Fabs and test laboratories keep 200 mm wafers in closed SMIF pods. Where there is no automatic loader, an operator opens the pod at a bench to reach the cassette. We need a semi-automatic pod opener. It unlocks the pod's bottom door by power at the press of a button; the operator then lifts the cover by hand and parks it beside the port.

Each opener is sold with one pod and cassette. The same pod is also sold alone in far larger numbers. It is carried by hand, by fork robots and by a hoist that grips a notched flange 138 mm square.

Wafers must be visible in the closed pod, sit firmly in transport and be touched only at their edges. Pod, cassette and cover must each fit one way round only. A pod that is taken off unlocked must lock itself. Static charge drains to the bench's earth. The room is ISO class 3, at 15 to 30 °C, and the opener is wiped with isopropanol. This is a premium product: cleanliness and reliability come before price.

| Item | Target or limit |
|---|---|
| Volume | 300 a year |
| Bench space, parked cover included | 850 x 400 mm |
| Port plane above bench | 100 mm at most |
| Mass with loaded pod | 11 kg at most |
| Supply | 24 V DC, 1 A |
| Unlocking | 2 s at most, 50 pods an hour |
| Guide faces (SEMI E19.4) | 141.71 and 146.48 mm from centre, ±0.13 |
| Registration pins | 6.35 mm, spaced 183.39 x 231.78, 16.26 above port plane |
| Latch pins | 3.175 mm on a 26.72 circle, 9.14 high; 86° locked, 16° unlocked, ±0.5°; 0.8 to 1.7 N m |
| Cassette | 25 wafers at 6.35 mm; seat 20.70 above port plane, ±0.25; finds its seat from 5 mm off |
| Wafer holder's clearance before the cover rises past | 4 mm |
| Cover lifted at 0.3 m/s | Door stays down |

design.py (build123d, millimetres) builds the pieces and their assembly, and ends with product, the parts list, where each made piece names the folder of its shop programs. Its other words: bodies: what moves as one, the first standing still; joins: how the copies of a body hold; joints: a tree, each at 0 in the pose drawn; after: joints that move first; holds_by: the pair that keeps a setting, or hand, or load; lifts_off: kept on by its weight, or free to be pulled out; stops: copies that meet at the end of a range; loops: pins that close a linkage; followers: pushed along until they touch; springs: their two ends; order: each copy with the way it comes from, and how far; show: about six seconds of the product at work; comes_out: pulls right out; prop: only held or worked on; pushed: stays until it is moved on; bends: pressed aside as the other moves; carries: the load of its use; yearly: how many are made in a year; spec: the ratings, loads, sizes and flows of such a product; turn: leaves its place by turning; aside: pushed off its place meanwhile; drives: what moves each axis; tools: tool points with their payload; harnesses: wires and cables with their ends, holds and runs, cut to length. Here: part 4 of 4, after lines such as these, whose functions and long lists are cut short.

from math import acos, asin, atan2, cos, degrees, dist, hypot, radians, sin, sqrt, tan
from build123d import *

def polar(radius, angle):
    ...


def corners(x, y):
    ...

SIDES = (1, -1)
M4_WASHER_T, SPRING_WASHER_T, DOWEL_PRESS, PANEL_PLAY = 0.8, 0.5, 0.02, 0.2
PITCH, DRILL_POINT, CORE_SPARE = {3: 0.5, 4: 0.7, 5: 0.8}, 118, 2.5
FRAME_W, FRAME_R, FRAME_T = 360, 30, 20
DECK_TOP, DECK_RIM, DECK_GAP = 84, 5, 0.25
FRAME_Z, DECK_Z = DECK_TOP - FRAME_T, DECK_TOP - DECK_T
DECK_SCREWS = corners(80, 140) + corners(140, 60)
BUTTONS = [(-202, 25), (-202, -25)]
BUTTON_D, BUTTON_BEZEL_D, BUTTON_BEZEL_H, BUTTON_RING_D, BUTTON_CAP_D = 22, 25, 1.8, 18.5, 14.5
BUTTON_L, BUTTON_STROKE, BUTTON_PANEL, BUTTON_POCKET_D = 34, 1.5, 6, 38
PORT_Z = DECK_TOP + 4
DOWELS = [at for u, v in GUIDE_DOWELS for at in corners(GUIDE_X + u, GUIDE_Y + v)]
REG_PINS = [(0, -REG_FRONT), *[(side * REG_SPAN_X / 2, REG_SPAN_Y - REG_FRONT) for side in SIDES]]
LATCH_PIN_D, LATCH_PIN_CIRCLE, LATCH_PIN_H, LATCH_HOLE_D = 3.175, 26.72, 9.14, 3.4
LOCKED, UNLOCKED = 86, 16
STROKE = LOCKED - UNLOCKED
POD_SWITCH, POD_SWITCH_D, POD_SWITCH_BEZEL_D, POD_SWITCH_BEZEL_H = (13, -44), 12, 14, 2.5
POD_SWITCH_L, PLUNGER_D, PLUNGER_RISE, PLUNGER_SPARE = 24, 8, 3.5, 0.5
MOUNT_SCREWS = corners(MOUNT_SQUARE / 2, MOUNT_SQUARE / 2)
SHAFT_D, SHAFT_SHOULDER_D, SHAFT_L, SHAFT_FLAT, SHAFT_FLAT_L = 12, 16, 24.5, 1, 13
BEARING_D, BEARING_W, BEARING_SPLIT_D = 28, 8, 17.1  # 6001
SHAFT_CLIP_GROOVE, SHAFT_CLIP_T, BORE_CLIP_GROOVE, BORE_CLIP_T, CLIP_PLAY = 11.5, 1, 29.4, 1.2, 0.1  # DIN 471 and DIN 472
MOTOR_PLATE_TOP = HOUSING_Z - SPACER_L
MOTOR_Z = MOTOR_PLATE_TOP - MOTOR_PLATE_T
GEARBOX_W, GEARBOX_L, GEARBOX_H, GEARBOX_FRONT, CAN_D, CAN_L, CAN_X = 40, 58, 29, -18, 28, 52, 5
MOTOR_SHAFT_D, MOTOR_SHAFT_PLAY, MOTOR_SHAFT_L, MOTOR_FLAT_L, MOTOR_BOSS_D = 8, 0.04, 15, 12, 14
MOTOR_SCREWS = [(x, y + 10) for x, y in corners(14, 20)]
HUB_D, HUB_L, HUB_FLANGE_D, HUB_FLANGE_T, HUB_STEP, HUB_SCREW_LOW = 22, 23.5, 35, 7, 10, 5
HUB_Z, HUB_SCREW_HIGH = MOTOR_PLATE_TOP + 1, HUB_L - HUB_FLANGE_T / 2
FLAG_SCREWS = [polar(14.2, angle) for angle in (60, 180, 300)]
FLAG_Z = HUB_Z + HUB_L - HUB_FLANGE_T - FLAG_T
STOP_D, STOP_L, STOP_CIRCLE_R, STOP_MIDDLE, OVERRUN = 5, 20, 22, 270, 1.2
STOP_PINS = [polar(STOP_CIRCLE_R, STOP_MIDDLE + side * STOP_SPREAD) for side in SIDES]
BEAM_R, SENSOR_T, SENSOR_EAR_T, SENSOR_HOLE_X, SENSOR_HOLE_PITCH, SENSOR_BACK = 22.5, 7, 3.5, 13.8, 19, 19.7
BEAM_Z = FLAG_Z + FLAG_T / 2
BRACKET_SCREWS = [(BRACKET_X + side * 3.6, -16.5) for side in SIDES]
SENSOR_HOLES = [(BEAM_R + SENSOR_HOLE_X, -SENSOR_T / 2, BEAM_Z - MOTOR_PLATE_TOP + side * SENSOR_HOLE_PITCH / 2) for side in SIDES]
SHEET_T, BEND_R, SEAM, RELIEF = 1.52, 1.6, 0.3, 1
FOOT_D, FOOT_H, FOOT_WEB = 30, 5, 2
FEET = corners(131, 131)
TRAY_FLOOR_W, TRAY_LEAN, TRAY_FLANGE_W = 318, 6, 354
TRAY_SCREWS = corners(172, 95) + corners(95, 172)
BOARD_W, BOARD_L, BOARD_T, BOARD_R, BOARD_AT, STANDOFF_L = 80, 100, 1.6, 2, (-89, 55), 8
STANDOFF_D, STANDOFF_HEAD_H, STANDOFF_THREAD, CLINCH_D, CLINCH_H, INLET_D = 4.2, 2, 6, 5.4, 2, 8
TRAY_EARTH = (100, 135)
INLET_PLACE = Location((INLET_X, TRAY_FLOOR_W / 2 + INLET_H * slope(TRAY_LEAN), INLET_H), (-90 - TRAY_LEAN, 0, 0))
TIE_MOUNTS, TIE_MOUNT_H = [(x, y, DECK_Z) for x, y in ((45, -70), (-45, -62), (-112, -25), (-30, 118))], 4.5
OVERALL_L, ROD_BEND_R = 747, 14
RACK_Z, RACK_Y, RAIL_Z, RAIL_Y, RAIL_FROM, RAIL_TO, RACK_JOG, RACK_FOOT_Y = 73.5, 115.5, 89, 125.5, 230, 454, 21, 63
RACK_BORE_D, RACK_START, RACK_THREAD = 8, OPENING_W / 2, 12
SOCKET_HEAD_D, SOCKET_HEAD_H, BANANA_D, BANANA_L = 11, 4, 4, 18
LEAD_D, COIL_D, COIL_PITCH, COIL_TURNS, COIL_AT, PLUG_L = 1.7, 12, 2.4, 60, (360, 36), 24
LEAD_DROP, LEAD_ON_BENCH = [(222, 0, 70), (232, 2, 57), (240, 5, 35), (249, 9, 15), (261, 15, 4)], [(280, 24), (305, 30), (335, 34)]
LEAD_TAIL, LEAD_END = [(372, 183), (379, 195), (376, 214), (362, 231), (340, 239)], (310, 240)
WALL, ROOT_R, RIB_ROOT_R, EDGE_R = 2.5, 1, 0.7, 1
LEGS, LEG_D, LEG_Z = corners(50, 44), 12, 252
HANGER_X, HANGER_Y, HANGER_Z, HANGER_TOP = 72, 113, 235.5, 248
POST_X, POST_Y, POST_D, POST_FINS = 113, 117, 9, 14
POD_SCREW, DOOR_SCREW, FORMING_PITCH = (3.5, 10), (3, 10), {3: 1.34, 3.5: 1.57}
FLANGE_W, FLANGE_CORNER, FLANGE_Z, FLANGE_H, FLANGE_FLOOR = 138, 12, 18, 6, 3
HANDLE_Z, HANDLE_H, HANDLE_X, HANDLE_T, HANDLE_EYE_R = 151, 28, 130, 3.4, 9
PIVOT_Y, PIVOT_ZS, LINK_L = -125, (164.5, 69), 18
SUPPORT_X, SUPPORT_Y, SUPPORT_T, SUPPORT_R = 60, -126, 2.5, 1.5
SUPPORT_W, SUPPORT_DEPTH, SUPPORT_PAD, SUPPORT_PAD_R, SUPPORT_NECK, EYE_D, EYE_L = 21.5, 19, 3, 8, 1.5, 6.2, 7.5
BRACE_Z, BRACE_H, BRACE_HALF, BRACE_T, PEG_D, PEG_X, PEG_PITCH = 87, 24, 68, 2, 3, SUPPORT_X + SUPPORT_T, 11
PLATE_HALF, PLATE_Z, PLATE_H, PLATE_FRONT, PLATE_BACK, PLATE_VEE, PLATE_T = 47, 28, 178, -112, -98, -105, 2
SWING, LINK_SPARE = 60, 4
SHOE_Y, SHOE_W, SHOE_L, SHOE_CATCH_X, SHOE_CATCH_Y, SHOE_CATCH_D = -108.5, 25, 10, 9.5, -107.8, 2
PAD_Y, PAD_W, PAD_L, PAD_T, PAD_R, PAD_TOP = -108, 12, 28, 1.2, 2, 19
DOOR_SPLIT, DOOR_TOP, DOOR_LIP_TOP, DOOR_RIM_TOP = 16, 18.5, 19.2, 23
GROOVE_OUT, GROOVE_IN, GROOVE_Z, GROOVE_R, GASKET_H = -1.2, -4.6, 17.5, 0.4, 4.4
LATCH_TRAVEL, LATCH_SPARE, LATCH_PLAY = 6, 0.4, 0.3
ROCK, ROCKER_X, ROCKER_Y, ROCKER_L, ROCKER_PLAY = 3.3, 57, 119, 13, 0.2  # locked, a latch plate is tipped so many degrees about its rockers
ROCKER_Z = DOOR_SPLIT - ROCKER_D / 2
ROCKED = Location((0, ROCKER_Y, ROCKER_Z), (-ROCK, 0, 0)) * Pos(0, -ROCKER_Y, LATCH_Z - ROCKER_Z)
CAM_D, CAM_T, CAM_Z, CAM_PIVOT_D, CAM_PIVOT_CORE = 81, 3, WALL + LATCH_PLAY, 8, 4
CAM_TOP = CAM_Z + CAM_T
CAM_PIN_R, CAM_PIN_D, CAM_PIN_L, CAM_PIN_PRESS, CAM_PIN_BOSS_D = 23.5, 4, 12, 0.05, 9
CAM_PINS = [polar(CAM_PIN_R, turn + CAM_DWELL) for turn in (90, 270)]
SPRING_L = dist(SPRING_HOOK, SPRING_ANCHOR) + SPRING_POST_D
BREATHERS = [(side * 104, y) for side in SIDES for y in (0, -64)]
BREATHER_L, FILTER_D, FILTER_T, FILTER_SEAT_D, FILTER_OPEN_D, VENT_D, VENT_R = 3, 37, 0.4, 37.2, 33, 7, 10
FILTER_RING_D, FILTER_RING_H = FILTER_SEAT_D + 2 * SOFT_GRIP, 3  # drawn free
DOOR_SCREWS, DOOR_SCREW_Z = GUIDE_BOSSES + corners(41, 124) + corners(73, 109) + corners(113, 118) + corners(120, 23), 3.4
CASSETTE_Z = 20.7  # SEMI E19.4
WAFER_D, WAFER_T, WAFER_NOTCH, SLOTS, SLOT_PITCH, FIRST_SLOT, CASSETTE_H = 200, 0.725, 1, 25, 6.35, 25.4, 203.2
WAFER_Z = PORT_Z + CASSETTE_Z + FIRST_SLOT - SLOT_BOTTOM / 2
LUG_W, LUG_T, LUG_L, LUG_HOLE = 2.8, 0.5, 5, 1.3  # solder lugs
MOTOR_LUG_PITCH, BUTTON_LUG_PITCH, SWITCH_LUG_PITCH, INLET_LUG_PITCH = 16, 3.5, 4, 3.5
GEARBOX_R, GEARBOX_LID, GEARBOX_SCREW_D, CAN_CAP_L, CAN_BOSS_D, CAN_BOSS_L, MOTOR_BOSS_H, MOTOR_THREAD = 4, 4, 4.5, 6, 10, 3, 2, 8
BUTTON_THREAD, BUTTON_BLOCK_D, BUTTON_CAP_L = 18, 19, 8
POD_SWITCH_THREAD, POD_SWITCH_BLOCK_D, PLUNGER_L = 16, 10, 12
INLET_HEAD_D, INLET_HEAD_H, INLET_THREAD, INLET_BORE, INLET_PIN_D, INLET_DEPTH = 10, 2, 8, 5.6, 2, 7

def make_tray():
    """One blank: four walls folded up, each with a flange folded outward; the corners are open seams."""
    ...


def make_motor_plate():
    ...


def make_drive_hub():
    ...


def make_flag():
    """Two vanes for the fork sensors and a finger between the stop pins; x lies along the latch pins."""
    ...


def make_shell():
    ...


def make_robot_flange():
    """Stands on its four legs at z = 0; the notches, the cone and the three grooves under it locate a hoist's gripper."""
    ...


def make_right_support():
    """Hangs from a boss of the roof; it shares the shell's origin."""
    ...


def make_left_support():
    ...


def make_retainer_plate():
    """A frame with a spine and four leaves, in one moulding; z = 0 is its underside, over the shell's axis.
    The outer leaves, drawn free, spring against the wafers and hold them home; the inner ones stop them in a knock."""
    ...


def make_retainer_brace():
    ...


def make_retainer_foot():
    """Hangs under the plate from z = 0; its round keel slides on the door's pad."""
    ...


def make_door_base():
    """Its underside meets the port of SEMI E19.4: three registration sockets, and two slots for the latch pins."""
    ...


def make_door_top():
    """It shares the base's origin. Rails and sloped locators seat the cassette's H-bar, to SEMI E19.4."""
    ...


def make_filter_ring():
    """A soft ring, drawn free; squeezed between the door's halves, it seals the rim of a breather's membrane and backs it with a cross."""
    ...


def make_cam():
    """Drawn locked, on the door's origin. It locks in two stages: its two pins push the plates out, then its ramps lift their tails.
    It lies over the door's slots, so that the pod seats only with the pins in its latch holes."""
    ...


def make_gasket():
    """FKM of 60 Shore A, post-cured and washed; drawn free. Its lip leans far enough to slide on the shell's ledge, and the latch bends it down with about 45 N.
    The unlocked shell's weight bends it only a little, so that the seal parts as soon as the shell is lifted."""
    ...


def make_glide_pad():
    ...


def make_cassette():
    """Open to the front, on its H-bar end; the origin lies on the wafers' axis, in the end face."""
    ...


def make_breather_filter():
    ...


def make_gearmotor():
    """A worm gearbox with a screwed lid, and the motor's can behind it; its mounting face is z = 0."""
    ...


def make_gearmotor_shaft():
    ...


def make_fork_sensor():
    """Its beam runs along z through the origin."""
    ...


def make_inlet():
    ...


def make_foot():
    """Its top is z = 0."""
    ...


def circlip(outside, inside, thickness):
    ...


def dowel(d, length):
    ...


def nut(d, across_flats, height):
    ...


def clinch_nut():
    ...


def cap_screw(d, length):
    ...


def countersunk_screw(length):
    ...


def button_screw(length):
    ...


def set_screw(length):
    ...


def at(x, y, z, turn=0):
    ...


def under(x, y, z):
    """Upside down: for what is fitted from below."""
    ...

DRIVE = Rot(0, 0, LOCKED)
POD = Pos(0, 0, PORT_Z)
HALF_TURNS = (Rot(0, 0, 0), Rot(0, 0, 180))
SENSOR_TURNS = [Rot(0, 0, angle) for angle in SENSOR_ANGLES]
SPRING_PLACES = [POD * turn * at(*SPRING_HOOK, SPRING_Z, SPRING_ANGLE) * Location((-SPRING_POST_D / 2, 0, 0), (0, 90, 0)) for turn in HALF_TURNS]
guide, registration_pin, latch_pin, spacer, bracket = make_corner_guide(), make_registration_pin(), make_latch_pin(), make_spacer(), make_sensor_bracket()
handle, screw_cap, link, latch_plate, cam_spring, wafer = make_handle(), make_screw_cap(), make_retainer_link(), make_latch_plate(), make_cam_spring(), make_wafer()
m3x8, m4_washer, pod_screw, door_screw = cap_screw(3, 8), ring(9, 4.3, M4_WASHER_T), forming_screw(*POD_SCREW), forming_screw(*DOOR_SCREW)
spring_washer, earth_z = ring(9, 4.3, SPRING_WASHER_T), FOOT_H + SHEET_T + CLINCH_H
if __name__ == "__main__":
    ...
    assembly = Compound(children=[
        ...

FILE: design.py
        under(0, 0, DECK_Z - BEARING_W) * circlip(BORE_CLIP_GROOVE, 24, BORE_CLIP_T),  # Bore circlip-1
        under(0, 0, DECK_Z - BEARING_W) * circlip(15.4, SHAFT_CLIP_GROOVE, SHAFT_CLIP_T),  # Shaft circlip-1
        *[at(x, y, FLAG_Z - 1) * dowel(STOP_D, STOP_L) for x, y in STOP_PINS],  # Stop pin
        *[at(x, y, MOTOR_PLATE_TOP) * spacer for x, y in MOUNT_SCREWS],  # Spacer
        *[at(x, y, DECK_TOP) * countersunk_screw(25) for x, y in MOUNT_SCREWS],  # Mount screw
        at(0, 0, MOTOR_Z) * make_motor_plate(),  # Motor plate-1
        *[under(x, y, MOTOR_Z) * countersunk_screw(12) for x, y in MOUNT_SCREWS],  # Spacer screw
        at(0, 0, MOTOR_Z) * make_gearmotor(),  # Gearmotor-1
        DRIVE * at(0, 0, MOTOR_Z) * make_gearmotor_shaft(),  # Gearmotor shaft-1
        *[at(x, y, MOTOR_PLATE_TOP) * cap_screw(4, 10) for x, y in MOTOR_SCREWS],  # Motor screw
        DRIVE * at(0, 0, HUB_Z) * make_drive_hub(),  # Drive hub-1
        *[DRIVE * Location((d / 2 - SHAFT_FLAT + 8, 0, HUB_Z + z), (0, 90, 0)) * set_screw(8) for d, z in ((MOTOR_SHAFT_D, HUB_SCREW_LOW), (SHAFT_D, HUB_SCREW_HIGH))],  # Set screw
        DRIVE * at(0, 0, FLAG_Z) * make_flag(),  # Flag-1
        *[DRIVE * under(x, y, FLAG_Z) * m3x8 for x, y in FLAG_SCREWS],  # Flag screw
        *[turn * at(0, 0, MOTOR_PLATE_TOP) * bracket for turn in SENSOR_TURNS],  # Sensor bracket
        *[turn * at(x, y, MOTOR_PLATE_TOP + SHEET_T) * cap_screw(3, 6) for turn in SENSOR_TURNS for x, y in BRACKET_SCREWS],  # Bracket screw
        *[turn * at(BEAM_R, 0, BEAM_Z) * make_fork_sensor() for turn in SENSOR_TURNS],  # Fork sensor
        *[turn * Location((x, y + SENSOR_EAR_T, MOTOR_PLATE_TOP + z), (-90, 0, 0)) * m3x8 for turn in SENSOR_TURNS for x, y, z in SENSOR_HOLES],  # Sensor screw
        *[turn * Location((x, y - SHEET_T, MOTOR_PLATE_TOP + z), (90, 0, 0)) * nut(3, 5.5, 2.4) for turn in SENSOR_TURNS for x, y, z in SENSOR_HOLES],  # Sensor nut

        at(0, 0, FOOT_H) * make_tray(),  # Tray-1
        *[under(x, y, FRAME_Z - SHEET_T) * button_screw(12) for x, y in TRAY_SCREWS],  # Tray screw
        *[at(x, y, FOOT_H + SHEET_T) * clinch_nut() for x, y in [*FEET, TRAY_EARTH]],  # Clinch nut
        *[at(x, y, FOOT_H) * make_foot() for x, y in FEET],  # Foot
        *[under(x, y, FOOT_H - FOOT_WEB) * button_screw(6) for x, y in FEET],  # Foot screw
        at(*TRAY_EARTH, earth_z) * m4_washer,  # Earth washer-1
        at(*TRAY_EARTH, earth_z + M4_WASHER_T) * spring_washer,  # Spring washer-4
        at(*TRAY_EARTH, earth_z + M4_WASHER_T + SPRING_WASHER_T) * button_screw(5),  # Earth screw-1
        at(0, 0, FOOT_H) * INLET_PLACE * make_inlet(),  # Power inlet-1
        at(0, 0, FOOT_H) * INLET_PLACE * under(0, 0, -SHEET_T) * nut(INLET_D, 13, 4),  # Inlet nut-1

        POD * make_door_base(),  # Door base-1
        POD * make_door_top(),  # Door top-1
        *[POD * at(x, y, DOOR_SPLIT - FILTER_T) * make_breather_filter() for x, y in BREATHERS],  # Breather filter
        *[POD * at(x, y, DOOR_SPLIT - FILTER_T - FILTER_RING_H) * make_filter_ring() for x, y in BREATHERS],  # Filter ring
        *[POD * under(x, y, DOOR_SCREW_Z) * door_screw for x, y in DOOR_SCREWS],  # Door screw
        POD * make_cam(),  # Cam-1
        *[POD * at(x, y, CAM_Z + LATCH_PLAY) * dowel(CAM_PIN_D, CAM_PIN_L) for x, y in CAM_PINS],  # Cam pin
        *[POD * turn * ROCKED * latch_plate for turn in HALF_TURNS],  # Latch plate
        *[place * cam_spring for place in SPRING_PLACES],  # Cam spring
        POD * at(0, 0, GROOVE_Z) * make_gasket(),  # Gasket-1
        POD * at(0, PAD_Y, PAD_TOP - PAD_T) * make_glide_pad(),  # Glide pad-1
        POD * at(0, 0, CASSETTE_Z) * make_cassette(),  # Cassette-1
        *[at(0, 0, WAFER_Z + k * SLOT_PITCH) * wafer for k in range(SLOTS)],  # Wafer

        POD * make_shell(),  # Shell-1
        POD * at(0, 0, LEG_Z) * make_robot_flange(),  # Robot flange-1
        *[POD * at(x, y, LEG_Z + WALL) * pod_screw for x, y in LEGS],  # Flange screw
        *[POD * turn * at(0, 0, HANDLE_Z) * handle for turn in HALF_TURNS],  # Handle
        *[POD * at(x, y, HANDLE_Z + WALL) * pod_screw for x, y in corners(POST_X, POST_Y)],  # Handle screw
        *[POD * at(x, y, LEG_Z + FLANGE_Z + FLANGE_FLOOR) * screw_cap for x, y in LEGS],  # Screw cap
        *[POD * at(x, y, HANDLE_Z + HANDLE_H) * screw_cap for x, y in corners(POST_X, POST_Y)],  # Screw cap
        POD * make_right_support(),  # Right support-1
        POD * make_left_support(),  # Left support-1
        *[POD * under(side * HANGER_X, -HANGER_Y, HANGER_Z - SUPPORT_PAD) * pod_screw for side in SIDES],  # Support screw
        *[POD * at(0, PIVOT_Y, z) * link for z in PIVOT_ZS],  # Retainer link
        POD * at(0, 0, PLATE_Z) * make_retainer_plate(),  # Retainer plate-1
        POD * at(0, SHOE_Y, PLATE_Z) * make_retainer_foot(),  # Retainer foot-1
        POD * Location((0, SUPPORT_Y, BRACE_Z), (90, 0, 0)) * make_retainer_brace(),  # Retainer brace-1
    ])


def made(name, material, finish, **more):
    return {name: {"folder": name.lower().replace(" ", "_"), "material": material, "finish": finish, **more}}


def stainless(bought):
    return {"bought": bought, "material": "stainless steel 304", "finish": "stainless steel"}


def thread(d, pitch, start, end, male=False):
    return {"male": male, "d": d, "pitch": pitch, "from": list(start), "to": list(end)}


def copies(name, count, first=1):
    return [f"{name}-{k}" for k in range(first, first + count)]


def put(names, way, travel):
    return {"put": [names] if isinstance(names, str) else names, "from": list(way), "travel": travel}


def tie(k, bundle):
    x, y, z = TIE_MOUNTS[k - 1]
    return {"tie": f"Tie mount-{k}", "at": [x, y, z - TIE_MOUNT_H - bundle / 2], "along": RIGHT}


def ground_lead(steps=10):
    """From the plug down to the bench, through its coil in so many steps a turn, and on toward the bench's ground."""
    coil = [[COIL_AT[0] + u, COIL_AT[1] + k * COIL_PITCH / steps, COIL_D / 2 + v] for k in range(steps * COIL_TURNS + 1) for u, v in [polar((COIL_D - LEAD_D) / 2, 360 * k / steps - 90)]]
    before, after = [[[x, y, LEAD_D / 2] for x, y in points] for points in (LEAD_ON_BENCH, LEAD_TAIL)]
    return [*map(list, LEAD_DROP), *before, *coil, *after]


def socket(reference):
    return {"board": "Control board-1", "ref": reference}


def on_pad(share, seconds):
    """The shell lifted so far that the retainer, whose foot stays on the door, has fallen through that share of its swing."""
    return {"move": {"upper link": share * SWING, "shell lift": LINK_L * sin(radians(share * SWING)) + share * KEEL_CLEAR}, "seconds": seconds, "steady": True}


ABOVE, BELOW, RIGHT, LEFT, BEHIND, FRONT = (0, 0, 1), (0, 0, -1), (1, 0, 0), (-1, 0, 0), (0, 1, 0), (0, -1, 0)
ALONG_FLATS = (*polar(1, LOCKED), 0)
INLET_OUT = (0, *polar(1, -TRAY_LEAN))
SHELL_LIFT, POD_LIFT, KEEL_CLEAR = 250, 40, 0.4
LATCH_RANGE, LINK_RANGE = [-LATCH_SPARE, LATCH_TRAVEL + LATCH_SPARE], [-LINK_SPARE, SWING]
LATCHES = {"rear latch": "Latch plate-1", "front latch": "Latch plate-2"}
UNLATCHED = {"latch drive": STROKE, **{f"{name}.slide": LATCH_TRAVEL + LATCH_SPARE / 2 for name in LATCHES}}
GUIDES, LENSES = copies("Corner guide", 4), ("Close lens-1", "Open lens-1")
FILTERS, FILTER_RINGS = copies("Breather filter", len(BREATHERS)), copies("Filter ring", len(BREATHERS))
GEARMOTOR = "DC worm gear motor 24 V 8 W, 10 rpm, 2 N m, self-locking, 40 x 58, D-shaft 8"
BUTTON = "push button switch 22 mm, stainless, momentary 1 NO 24 V 1 A, LED ring 24 V 15 mA"
PLUNGER_SWITCH = "plunger switch M12, momentary 1 NO 24 V 0.1 A, travel 4"

# Supply: 24 V DC, 1 A, from an outside adapter through the power inlet to the control board (fuse, reverse diode, 5 V regulator).
# Gearmotor: 24 V, 0.33 A at 2 N m, from the board's H-bridge, whose limit of 0.26 A (0.29 at most) caps the torque at 1.7 N m.
# Fork sensors (locked, unlocked): 24 V, 30 mA each, one input each.
# Pod switch: one input, which enables "open". Whenever it finds no pod, the drive runs home to locked, so that the pins meet the next pod's cam.
# Buttons (close, open): one input and one 24 V light ring each.
# Ground: the rack is bonded to the ground socket by the earth bar, deck and tray by wires, the board's 0 V through 1 megohm; the coiled lead goes on to the bench's ground.
# Wafers, cassette and door drain to the deck through the registration pins' collars.
product = {
    "name": "Semi-automatic SMIF pod opener, 200 mm",
    "yearly": 300,
    "pieces": {
        **made("Frame", "acetal (POM)", "black plastic"),  # antistatic acetal, as are guides and box
        **made("Deck", "aluminium 6061-T6", "black anodised"),
        **made("Corner guide", "acetal (POM)", "black plastic"),
        **made("Registration pin", "stainless steel 303", "stainless steel"),
        **made("Button box", "acetal (POM)", "black plastic"),
        **made("Tray", "aluminium 5052-H32", "aluminium"),
        **made("Rack", "stainless steel 316", "stainless steel"),
        **made("Ground socket", "stainless steel 303", "stainless steel"),
        **made("Earth bar", "stainless steel 304", "stainless steel"),
        **made("Latch spindle", "stainless steel 303", "stainless steel"),
        **made("Latch pin", "stainless steel 420", "stainless steel"),
        **made("Bearing housing", "aluminium 6061-T6", "aluminium"),
        **made("Spacer", "stainless steel 303", "stainless steel"),
        **made("Motor plate", "aluminium 6061-T6", "aluminium"),
        **made("Drive hub", "stainless steel 303", "stainless steel"),
        **made("Flag", "stainless steel 304", "stainless steel"),
        **made("Sensor bracket", "stainless steel 304", "stainless steel"),
        **made("Control board", "FR4", "green plastic"),
        **made("Door base", "PC ESD", "black plastic"),
        **made("Door top", "PC ESD", "black plastic"),
        **made("Filter ring", "TPE", "white rubber"),
        **made("Cam", "PEEK", "#c9b99b plastic"),
        **made("Latch plate", "acetal (POM)", "#c0202a plastic"),
        **made("Cam spring", "stainless steel 304", "stainless steel"),
        **made("Gasket", "rubber FKM", "white rubber"),
        **made("Glide pad", "UHMW-PE", "white plastic"),
        **made("Cassette", "PP ESD", "black plastic"),
        **made("Shell", "PC", "clear"),
        **made("Robot flange", "PC ESD", "black plastic"),
        **made("Handle", "PC ESD", "black plastic"),
        **made("Screw cap", "TPE", "black plastic"),
        **made("Right support", "acetal (POM)", "white plastic"),
        **made("Left support", "acetal (POM)", "white plastic"),
        **made("Retainer link", "acetal (POM)", "white plastic"),
        **made("Retainer plate", "PC", "clear", flexible=True),  # its leaves are springs, 1.1 thick
        **made("Retainer foot", "acetal (POM)", "white plastic"),
        **made("Retainer brace", "PC", "clear"),
        "Wafer": {"bought": "silicon wafer 200 mm", "material": "silicon", "finish": "#2a2c36 plastic", "grams": 53, "prop": True},  # polished silicon
        "Breather filter": {"bought": "electret filter disc 37 mm, 99.5% at 0.3 micron, 25 Pa at 5 cm/s", "material": "PP", "finish": "white plastic", "grams": 0.1},
        "Gearmotor": {"bought": GEARMOTOR, "finish": "zinc steel", "grams": 340, "threads": [thread(4, 0.7, (x, y, 0), (x, y, -MOTOR_THREAD)) for x, y in MOTOR_SCREWS]},
        "Gearmotor shaft": {"bought": GEARMOTOR, "finish": "steel", "grams": 20},
        "Bearing outer ring": {"bought": "BEARING 6001"},
        "Bearing inner ring": {"bought": "BEARING 6001"},
        "Bore circlip": stainless("circlip DIN 472 28 x 1.2"),
        "Shaft circlip": stainless("circlip DIN 471 12 x 1"),
        "Fork sensor": {"bought": "slotted photo sensor, slot 5, 5 to 24 V 30 mA, NPN, with lead", "finish": "black plastic", "grams": 6},
        "Button": {**stainless(BUTTON), "grams": 28, "threads": [thread(BUTTON_D, 1, (0, 0, 0), (0, 0, -BUTTON_THREAD), True)]},
        "Close lens": {"bought": BUTTON, "material": "PC", "finish": "#8fe8b0 plastic", "grams": 1},
        "Open lens": {"bought": BUTTON, "material": "PC", "finish": "#4a7096 plastic", "grams": 1},
        "Button cap": {**stainless(BUTTON), "grams": 4},
        "Button nut": {**stainless("panel nut M22 x 1"), "threads": [thread(BUTTON_D, 1, (0, 0, 0), (0, 0, 3))]},
        "Pod switch": {**stainless(PLUNGER_SWITCH), "grams": 10, "threads": [thread(POD_SWITCH_D, 0.75, (0, 0, 0), (0, 0, -POD_SWITCH_THREAD), True)]},
        "Pod plunger": {"bought": PLUNGER_SWITCH, "material": "acetal (POM)", "finish": "black plastic", "grams": 1},
        "Pod switch nut": {**stainless("panel nut M12 x 0.75"), "threads": [thread(POD_SWITCH_D, 0.75, (0, 0, 0), (0, 0, 2.5))]},
        "Power inlet": {"bought": "JACK 5.5x2.1"},
        "Inlet nut": stainless("ISO4035 M8x1"),
        "Ground plug": {"bought": "banana plug 4 mm, on a coiled ground lead", "finish": "black plastic", "grams": 6},
        "Standoff": {**stainless("self-clinching standoff with concealed head, M3 x 8"), "threads": [thread(3, PITCH[3], (0, 0, STANDOFF_L), (0, 0, STANDOFF_L - STANDOFF_THREAD))]},
        "Tie mount": {"bought": "self-adhesive cable tie mount 19 x 19", "material": "PA6", "finish": "white plastic", "grams": 1},
        "Foot": {"bought": "antistatic polyurethane foot 30 x 5", "material": "rubber PU", "finish": "black rubber", "grams": 4},
        **{name: {**stainless(f"thread-forming screw for plastics {d} x {length}, pan head, cross recess"), "threads": [thread(d, -FORMING_PITCH[d], (0, 0, 0), (0, 0, -length), True)]}
           for name, (d, length) in {"Door screw": DOOR_SCREW, "Flange screw": POD_SCREW, "Handle screw": POD_SCREW, "Support screw": POD_SCREW}.items()},
        **{name: stainless(size) for name, size in {  # the screws of the latch drive are fitted with medium threadlocker
            "Deck screw": "ISO10642 M4x16", "Mount screw": "ISO10642 M4x25", "Spacer screw": "ISO10642 M4x12",
            "Guide screw": "ISO4762 M4x30", "Box screw": "ISO4762 M4x30", "Rack screw": "ISO4762 M4x12", "Motor screw": "ISO4762 M4x10",
            "Flag screw": "ISO4762 M3x8", "Bracket screw": "ISO4762 M3x6", "Sensor screw": "ISO4762 M3x8", "Board screw": "ISO4762 M3x6",
            "Tray screw": "ISO7380 M4x12", "Bar screw": "ISO7380 M4x12", "Foot screw": "ISO7380 M4x6", "Earth screw": "ISO7380 M4x5", "Set screw": "ISO4026 M4x8",
            "Sensor nut": "ISO4032 M3", "Earth washer": "ISO7089 M4", "Spring washer": "DIN137 M4",
            "Guide dowel": "ISO2338 4x12", "Cam pin": "ISO2338 4x12", "Stop pin": "ISO2338 5x20", "Pin nut": "ISO4032 M5", "Pin washer": "ISO7089 M5", "Rack washer": "ISO7089 M4", "Clinch nut": "CLINCH M4"}.items()},
    },
    "bodies": {
        "base": [],
        "spindle": ["Latch spindle-1", *copies("Latch pin", 2), "Bearing inner ring-1", "Shaft circlip-1", "Drive hub-1", *copies("Set screw", 2), "Flag-1", *copies("Flag screw", 3), "Gearmotor shaft-1"],
        "close button": ["Button cap-1"],
        "open button": ["Button cap-2"],
        "plunger": ["Pod plunger-1"],
        "door": ["Door base-1", "Door top-1", *FILTERS, *FILTER_RINGS, *copies("Door screw", len(DOOR_SCREWS)), *copies("Cam spring", 2), "Gasket-1", "Glide pad-1", "Cassette-1", *copies("Wafer", SLOTS)],  # cassette and wafers only rest on it and are taken off by hand
        "cam": ["Cam-1", *copies("Cam pin", 2)],
        "rear latch": ["Latch plate-1"],
        "front latch": ["Latch plate-2"],
        "shell": ["Shell-1", "Robot flange-1", *copies("Flange screw", 4), *copies("Handle", 2), *copies("Handle screw", 4), *copies("Screw cap", 8),
                  "Right support-1", "Left support-1", *copies("Support screw", 2), "Retainer brace-1"],
        "upper link": ["Retainer link-1"],
        "lower link": ["Retainer link-2"],
        "retainer": ["Retainer plate-1", "Retainer foot-1"],
    },
    "joins": [
        *[[pin, "Deck-1", "press"] for pin in copies("Guide dowel", len(DOWELS))],
        *[[pin, "Latch spindle-1", "press"] for pin in copies("Latch pin", 2)],
        *[[piece, "Bearing housing-1", "press"] for piece in [*copies("Stop pin", 2), "Bearing outer ring-1"]],
        ["Bearing inner ring-1", "Latch spindle-1", "press"],
        ["Bore circlip-1", "Bearing housing-1", "snap"],
        ["Shaft circlip-1", "Latch spindle-1", "snap"],
        *[[piece, "Tray-1", "press"] for piece in copies("Clinch nut", 5)],  # clinched, as are the standoffs: the sheet flows into their undercuts
        *[[piece, "Deck-1", "press"] for piece in copies("Standoff", 4)],
        ["Ground plug-1", "Ground socket-1", "press"],  # its sprung leaves grip, and it pulls out by hand
        *[[mount, "Deck-1", "glue"] for mount in copies("Tie mount", len(TIE_MOUNTS))],
        *[[pin, "Cam-1", "press"] for pin in copies("Cam pin", 2)],
        ["Glide pad-1", "Door top-1", "press"],
        ["Gasket-1", "Door top-1", "press"],
        *[[piece, "Door top-1", "press"] for piece in FILTER_RINGS],
        ["Cassette-1", "Door top-1", "rests"],
        *[[wafer, "Cassette-1", "rests"] for wafer in copies("Wafer", SLOTS)],
        *[[cap, "Robot flange-1", "press"] for cap in copies("Screw cap", 4)],
        *[[cap, f"Handle-{k}", "press"] for cap, k in zip(copies("Screw cap", 4, 5), (1, 2, 2, 1))],
        ["Retainer foot-1", "Retainer plate-1", "snap"],
        *[["Retainer brace-1", support, "snap"] for support in ("Right support-1", "Left support-1")],
    ],
    "joints": [
        {"name": "latch drive", "type": "hinge", "on": "base", "moves": "spindle", "at": [0, 0, DECK_Z], "axis": BELOW, "range": [0, STROKE]},
        *[{"name": name, "type": "slide", "on": "base", "moves": name, "at": [x, y, DECK_TOP], "axis": BELOW, "range": [0, BUTTON_STROKE]} for name, (x, y) in zip(("close button", "open button"), BUTTONS)],
        {"name": "plunger", "type": "slide", "on": "base", "moves": "plunger", "at": [*POD_SWITCH, DECK_TOP], "axis": ABOVE, "range": [-PLUNGER_SPARE, PLUNGER_RISE]},
        {"name": "pod lift", "type": "slide", "on": "base", "moves": "door", "at": [0, 0, PORT_Z], "axis": ABOVE, "range": [0, POD_LIFT], "lifts_off": True, "comes_out": True},
        {"name": "cam", "type": "hinge", "on": "door", "moves": "cam", "at": [0, 0, PORT_Z + CAM_TOP], "axis": BELOW, "range": [0, STROKE]},  # the plates' tracks run about 2 degrees further each way
        *[{"name": name, "type": "turn-slide", "on": "door", "moves": name, "at": [0, side * ROCKER_Y, PORT_Z + ROCKER_Z], "axis": [0, -side, 0], "about": [side, 0, 0], "range": {"slide": LATCH_RANGE, "turn": [0, ROCK]}}
          for name, side in zip(LATCHES, SIDES)],
        {"name": "shell lift", "type": "slide", "on": "door", "moves": "shell", "at": [0, 0, PORT_Z], "axis": ABOVE, "range": [0, SHELL_LIFT], "after": UNLATCHED, "lifts_off": True, "comes_out": True, "holds_by": "hand"},
        # The links' load is the retainer's own weight: it stands on the door, and falls to its stop when the shell is lifted
        *[{"name": name, "type": "hinge", "on": "shell", "moves": name, "at": [0, PIVOT_Y, PORT_Z + z], "axis": LEFT, "range": LINK_RANGE, "after": {**UNLATCHED, "shell lift": LINK_L}, "holds_by": "load"}
          for name, z in zip(("upper link", "lower link"), PIVOT_ZS)],
        {"name": "retainer", "type": "hinge", "on": "upper link", "moves": "retainer", "at": [0, PIVOT_Y + LINK_L, PORT_Z + PIVOT_ZS[0]], "axis": RIGHT, "range": LINK_RANGE},
    ],
    "stops": [
        # The fork sensors end the stroke; the two stop pins lie 1.2 degrees beyond it
        {"joint": "latch drive", "at": 0, "between": ["Flag-1", "Stop pin-1"]},
        {"joint": "latch drive", "at": STROKE, "between": ["Flag-1", "Stop pin-2"]},
        {"joint": "upper link", "at": -LINK_SPARE, "between": ["Retainer link-2", "Right support-1"]},
        {"joint": "upper link", "at": SWING, "between": ["Retainer link-1", "Right support-1"]},
        {"joint": "pod lift", "at": 0, "between": ["Door base-1", "Corner guide-1"]},
        {"joint": "shell lift", "at": 0, "between": ["Shell-1", "Corner guide-1"]},
        *[{"joint": f"{name}.slide", "at": end, "between": [plate, "Door top-1"]} for name, plate in LATCHES.items() for end in LATCH_RANGE],
    ],
    "loops": [{"between": ["lower link", "retainer"], "at": [0, PIVOT_Y + LINK_L, PORT_Z + PIVOT_ZS[1]], "axis": RIGHT}],
    "followers": [
        {"joint": "cam", "between": ["Cam-1", "Latch pin-1"], "pushed": True},
        *[{"joint": f"{name}.turn", "between": [plate, "Cam-1"], "toward": 1} for name, plate in LATCHES.items()],  # the gasket and the plate's weight keep its tail on the ramp
        *[{"joint": f"{name}.slide", "between": [plate, f"Cam pin-{k}"], "pushed": True} for k, (name, plate) in enumerate(LATCHES.items(), 1)],
        {"joint": "plunger", "between": ["Pod plunger-1", "Door base-1"], "toward": 1},
    ],
    "bends": [["Retainer plate-1", wafer] for wafer in copies("Wafer", SLOTS)],
    "springs": [{"copy": copy, "from": ["cam", list(place.position)], "to": ["door", list((place * Pos(0, 0, SPRING_L)).position)]} for copy, place in zip(copies("Cam spring", 2), SPRING_PLACES)],
    "drives": [{"joint": "latch drive", "by": ["Gearmotor-1", "Gearmotor shaft-1"], "rated": 1.2, "peak": 1.7, "speed": 60, "brake": True}],
    "tools": [
        {"on": "Deck-1", "at": [0, 0, PORT_Z], "payload_kg": 5},  # the pod bears on the deck through the four guides
        {"on": "Latch spindle-1", "at": [*polar(LATCH_PIN_CIRCLE / 2, LOCKED), PORT_Z + LATCH_PIN_H], "payload_kg": 0.02},  # it turns the cam and doesn't carry it
    ],
    "carries": [{"on": GUIDES, "newtons": 50}, {"on": ["Rack-1"], "newtons": 20}],

    "harnesses": [
        {"name": "Power", "after": "Inlet nut-1",  # its loop, and that of the tray's ground wire, let the tray lie beside the frame
         "ends": {"board": socket("J1"), "inlet": {"on": "Power inlet-1", "by": "solder", "at": list((at(0, 0, FOOT_H) * INLET_PLACE * Pos(0, 0, -INLET_THREAD - LUG_L)).position), "out": [-c for c in INLET_OUT], "row": LEFT, "pitch": INLET_LUG_PITCH}},
         "runs": [{"via": ["inlet", 210, [-80, 120, 24], [-64, 88, 12], [-76, 62, 10], [-98, 66, 11], [-96, 86, 20], "board"], "cover": "twisted"}],
         "wires": [["VIN", "inlet.1", "board.1", "AWG22 red", 0.5], ["GND", "inlet.2", "board.2", "AWG22 black", 0.5]]},
        {"name": "Motor", "after": "Board screw-4",
         "ends": {"board": socket("J2"), "motor": {"on": "Gearmotor-1", "by": "solder", "at": [CAN_X, GEARBOX_FRONT + GEARBOX_L + CAN_L + LUG_L, MOTOR_Z - GEARBOX_H / 2], "out": BEHIND, "row": RIGHT, "pitch": MOTOR_LUG_PITCH}},
         "holds": {"t4": tie(4, 4)},
         "runs": [{"via": ["motor", 100, [CAN_X, 122, 32], [0, 122, 60], "t4", 145, [-70, 117, 58], [-105, 106, 38], [-119, 90, 40], "board"], "cover": "twisted"}],
         "wires": [["MOTOR_A", "board.1", "motor.1", "AWG22 red", 0.29], ["MOTOR_B", "board.2", "motor.2", "AWG22 black", 0.29]]},
        {"name": "Sensors", "after": "Board screw-4",
         "ends": {"board": socket("J3"),
                  **{name: {"on": f"Fork sensor-{k}", "by": "lead", "at": [way[0] * (BEAM_R + SENSOR_BACK), 0, BEAM_Z], "out": way, "row": ABOVE, "pitch": 1.5} for name, k, way in (("locked", 1, LEFT), ("unlocked", 2, RIGHT))},
                  "pod": {"on": "Pod switch-1", "by": "solder", "at": [*POD_SWITCH, DECK_TOP - POD_SWITCH_L], "out": BELOW, "row": RIGHT, "pitch": SWITCH_LUG_PITCH}},
         "holds": {"t1": tie(1, 3), "t2": tie(2, 4)},
         "runs": [["unlocked", 115, [78, -30, 62], "t1", 95, "t2", 145, [-78, -54, 56], [-98, -15, 32], "board"], ["pod", 95, [6, -54, 42], [-18, -62, 62], "t2"], ["locked", 95, [-68, 0, 50], [-90, 8, 34], "board"]],
         "wires": [*[wire for name, pin in (("locked", 1), ("unlocked", 4)) for wire in (
                       ["+24V", f"board.{pin}", f"{name}.1", "AWG26 brown", 0.03], [name.upper(), f"board.{pin + 1}", f"{name}.2", "AWG26 black", 0.001], ["GND", f"board.{pin + 2}", f"{name}.3", "AWG26 blue", 0.03])],
                   ["POD", "board.7", "pod.1", "AWG26 white", 0.001], ["GND", "board.8", "pod.2", "AWG26 blue", 0.001]]},
        {"name": "Buttons", "after": "@deck",
         "ends": {"board": socket("J4"),
                  **{name: {"on": f"Button-{k}", "by": "solder", "at": [*BUTTONS[k - 1], DECK_TOP - BUTTON_L], "out": BELOW, "row": BEHIND, "pitch": BUTTON_LUG_PITCH} for name, k in (("close", 1), ("open", 2))}},
         "holds": {"t3": tie(3, 5)},
         "runs": [["close", 135, [-180, 16, 32], [-145, -18, 52], "t3", 150, [-78, -22, 58], [-66, -8, 26], [-60, 16, 22], "board"], ["open", 120, [-180, -25, 32], [-145, -27, 52], "t3"]],
         "wires": [wire for name, pin in (("close", 1), ("open", 5)) for wire in (
             [name.upper(), f"board.{pin}", f"{name}.1", "AWG26 white", 0.001], ["GND", f"board.{pin + 1}", f"{name}.2", "AWG26 blue", 0.001],
             ["+24V", f"board.{pin + 2}", f"{name}.3", "AWG26 red", 0.015], [f"{name.upper()}_LAMP", f"board.{pin + 3}", f"{name}.4", "AWG26 grey", 0.015])]},
        {"name": "Bonding", "after": "@deck",  # its rings go on as their screws and nut are tightened
         "ends": {"socket": {"on": "Rack screw-3", "by": "ring M4", "at": [RACK_START - SHEET_T - M4_WASHER_T, 0, RACK_Z], "out": BELOW, "row": LEFT},
                  "deck": {"on": "Pin nut-2", "by": "ring M5", "at": [*REG_PINS[1], DECK_Z - 1], "out": FRONT, "row": BELOW},
                  "tray": {"on": "Earth screw-1", "by": "ring M4", "at": [*TRAY_EARTH, FOOT_H + SHEET_T + CLINCH_H + M4_WASHER_T], "out": FRONT, "row": ABOVE}},
         "runs": [["tray", 240, [104, 90, 10], [98, 45, 10], [72, 42, 20], [72, 62, 50], [90, 80, 70], "deck", 145, [100, 72, 66], [120, 22, 36], "socket"]],
         "wires": [["PE", a + ".1", b + ".1", "0.75 mm2 green-yellow"] for a, b in (("tray", "deck"), ("deck", "socket"))]},
        {"name": "Ground lead", "after": "Ground plug-1",
         "ends": {"plug": {"on": "Ground socket-1", "drawn": "Ground plug-1", "by": "banana", "at": [FRAME_W / 2 + SOCKET_HEAD_H + PLUG_L, 0, RACK_Z], "out": RIGHT},
                  "bench": {"by": "open", "at": [*LEAD_END, LEAD_D / 2], "out": RIGHT}},
         "runs": [{"via": ["plug", 2000, *ground_lead(), "bench"], "dressed": True}],  # the coil is heat-set and lies free
         "wires": [["ESD", "plug.1", "bench.1", "0.5 mm2 black flex"]]},
    ],
    "order": [
        {"put": ["Frame-1"]},
        put("Earth bar-1", BELOW, 20), put(copies("Bar screw", 2), BELOW, 20),
        put("Rack-1", RIGHT, 55), put("Ground socket-1", RIGHT, 55), put(copies("Rack washer", 3), LEFT, 10), put(copies("Spring washer", 3), LEFT, 10), put(copies("Rack screw", 3), LEFT, 30),
        *[put([f"Button-{k}", lens, f"Button cap-{k}"], ABOVE, 45) for k, lens in enumerate(LENSES, 1)], put(copies("Button nut", 2), BELOW, 40),
        {"group": "deck", "steps": [
            {"put": ["Deck-1"]},
            put(copies("Standoff", 4), BELOW, 15), put(copies("Guide dowel", len(DOWELS)), ABOVE, 15), put(GUIDES, ABOVE, 20), put(copies("Guide screw", 4), ABOVE, 40),
            put(copies("Registration pin", 3), ABOVE, 20), put(copies("Pin washer", 3), BELOW, 15), put(copies("Pin nut", 3), BELOW, 15),
            put(["Pod switch-1", "Pod plunger-1"], ABOVE, 35), put("Pod switch nut-1", BELOW, 30), put(copies("Tie mount", len(TIE_MOUNTS)), BELOW, 10),
            {"group": "spindle unit", "steps": [
                {"put": ["Bearing housing-1"]},
                put(["Bearing outer ring-1", "Bearing inner ring-1"], BELOW, 20), put("Bore circlip-1", BELOW, 15), put(copies("Stop pin", 2), BELOW, 20),
                {"group": "pinned spindle", "steps": [{"put": ["Latch spindle-1"]}, put(copies("Latch pin", 2), BELOW, 45)]},
                put("@pinned spindle", ABOVE, 35), put("Shaft circlip-1", BELOW, 25)]},
            put("@spindle unit", BELOW, 50),
            {"group": "motor unit", "steps": [
                {"put": ["Motor plate-1"]},
                put(copies("Spacer", 4), ABOVE, 10), put(copies("Spacer screw", 4), BELOW, 20),
                put(["Gearmotor-1", "Gearmotor shaft-1"], BELOW, 25), put(copies("Motor screw", 4), ABOVE, 40),
                {"group": "hub", "steps": [{"put": ["Drive hub-1"]}, put("Flag-1", BELOW, 25), put(copies("Flag screw", 3), BELOW, 30)]},
                put("@hub", ABOVE, 30), put("Set screw-1", ALONG_FLATS, 15),
                *[step for k, way, out in ((1, FRONT, LEFT), (2, BEHIND, RIGHT)) for step in (
                    {"group": f"sensor {k}", "steps": [{"put": [f"Sensor bracket-{k}"]}, put(f"Fork sensor-{k}", way, 15), put(copies("Sensor screw", 2, 2 * k - 1), way, 15),
                                                       put(copies("Sensor nut", 2, 2 * k - 1), [-c for c in way], 10)]},
                    put(f"@sensor {k}", out, 40))],
                put(copies("Bracket screw", 4), ABOVE, 40)]},
            put("@motor unit", BELOW, 40), put(copies("Mount screw", 4), ABOVE, 35), put("Set screw-2", ALONG_FLATS, 20),
            put("Control board-1", LEFT, 20), put(copies("Board screw", 4), BELOW, 15)]},
        put("@deck", ABOVE, 90), put(copies("Deck screw", len(DECK_SCREWS)), ABOVE, 25),
        put("Button box-1", BELOW, 30), put(copies("Box screw", 2), BELOW, 65),
        {"group": "tray", "steps": [
            {"put": ["Tray-1"]},
            put(copies("Clinch nut", 5), ABOVE, 10),
            put(copies("Foot", 4), BELOW, 10), put(copies("Foot screw", 4), BELOW, 15),
            put("Earth washer-1", ABOVE, 10), put("Spring washer-4", ABOVE, 10), put("Earth screw-1", ABOVE, 15),
            put("Power inlet-1", INLET_OUT, 25), put("Inlet nut-1", [-c for c in INLET_OUT], 20)]},
        put("@tray", BELOW, 70), put(copies("Tray screw", len(TRAY_SCREWS)), BELOW, 20),
        put("Ground plug-1", RIGHT, 25),
        {"group": "pod door", "steps": [
            {"put": ["Door base-1"]},
            {"group": "pinned cam", "steps": [{"put": ["Cam-1"]}, put(copies("Cam pin", 2), ABOVE, 15)]},
            put("@pinned cam", ABOVE, 20), put(copies("Latch plate", 2), ABOVE, 20), put(copies("Cam spring", 2), ABOVE, 20),
            {"group": "vented top", "steps": [{"put": ["Door top-1"]}, put(FILTERS, BELOW, 15), put(FILTER_RINGS, BELOW, 15)]},
            put("@vented top", ABOVE, 20), put(copies("Door screw", len(DOOR_SCREWS)), BELOW, 20), put("Gasket-1", ABOVE, 15), put("Glide pad-1", ABOVE, 15)]},
        put("@pod door", ABOVE, POD_LIFT),
        {"group": "loaded cassette", "steps": [{"put": ["Cassette-1"]}, put(copies("Wafer", SLOTS), FRONT, 210)]},
        put("@loaded cassette", ABOVE, 20),
        {"group": "pod shell", "steps": [
            {"put": ["Shell-1"]},
            {"group": "retainer", "steps": [
                {"put": ["Retainer plate-1"]},
                put("Retainer foot-1", FRONT, 15), put(copies("Retainer link", 2), FRONT, 20),
                put("Right support-1", RIGHT, 15), put("Left support-1", LEFT, 15), put("Retainer brace-1", FRONT, 10)]},
            put("@retainer", BELOW, SHELL_LIFT), put(copies("Support screw", 2), BELOW, 20),
            put("Robot flange-1", ABOVE, 15), put(copies("Flange screw", 4), ABOVE, 35),
            put(copies("Handle", 2), ABOVE, 130), put(copies("Handle screw", 4), ABOVE, 110), put(copies("Screw cap", 8), ABOVE, 90)]},
        {**put("@pod shell", ABOVE, SHELL_LIFT), "aside": {plate: [0, -side * LATCH_TRAVEL, 0] for plate, side in zip(LATCHES.values(), SIDES)}},
    ],
    "show": [
        {"move": {"open button": BUTTON_STROKE}, "seconds": 0.2}, {"move": {"open button": 0}, "seconds": 0.2},
        {"move": {"latch drive": STROKE}, "seconds": 1.2},
        *[on_pad(k / 4, 0.12) for k in (1, 2, 3, 4)], {"move": {"shell lift": SHELL_LIFT}, "seconds": 1},
        on_pad(1, 1), *[on_pad(k / 4, 0.12) for k in (3, 2, 1, 0)],
        {"move": {"close button": BUTTON_STROKE}, "seconds": 0.2}, {"move": {"close button": 0}, "seconds": 0.2},
        {"move": {"latch drive": 0}, "seconds": 1.2},
        {"move": {"pod lift": POD_LIFT}, "seconds": 0.4}, {"move": {"pod lift": 0}, "seconds": 0.4},
    ],
    "spec": {
        "size": [OVERALL_L, FRAME_W, PORT_Z + LEG_Z + FLANGE_Z + FLANGE_H],
        "grams": 9500,
        "wafer": WAFER_D, "volts": 24, "watts": 10, "rpm": 10, "range_c": [15, 30],
        "mates": [["Cassette-1", "wafer slots 200"], ["Wafer-1", "wafer 200"], ["Deck-1", "SEMI E19.4 port 200"]],
        "loads": [{"joint": "latch drive", "newton_metres": 1.7}],  # the most that SEMI E19.4 lets the latch pins give
        "work": [{"drive": "latch drive", "by": "motor", "out": "front latch.slide", "travel": LATCH_TRAVEL, "newtons": 50, "rated": 1200},  # on each plate while its tips bear, less once they are clear
                 {"drive": "latch drive", "by": "motor", "out": "front latch.turn", "travel": 3, "newtons": 630, "rated": 1200}],  # the clamp: 30 N on each plate's tips, of which the gasket needs about 23
    },
}
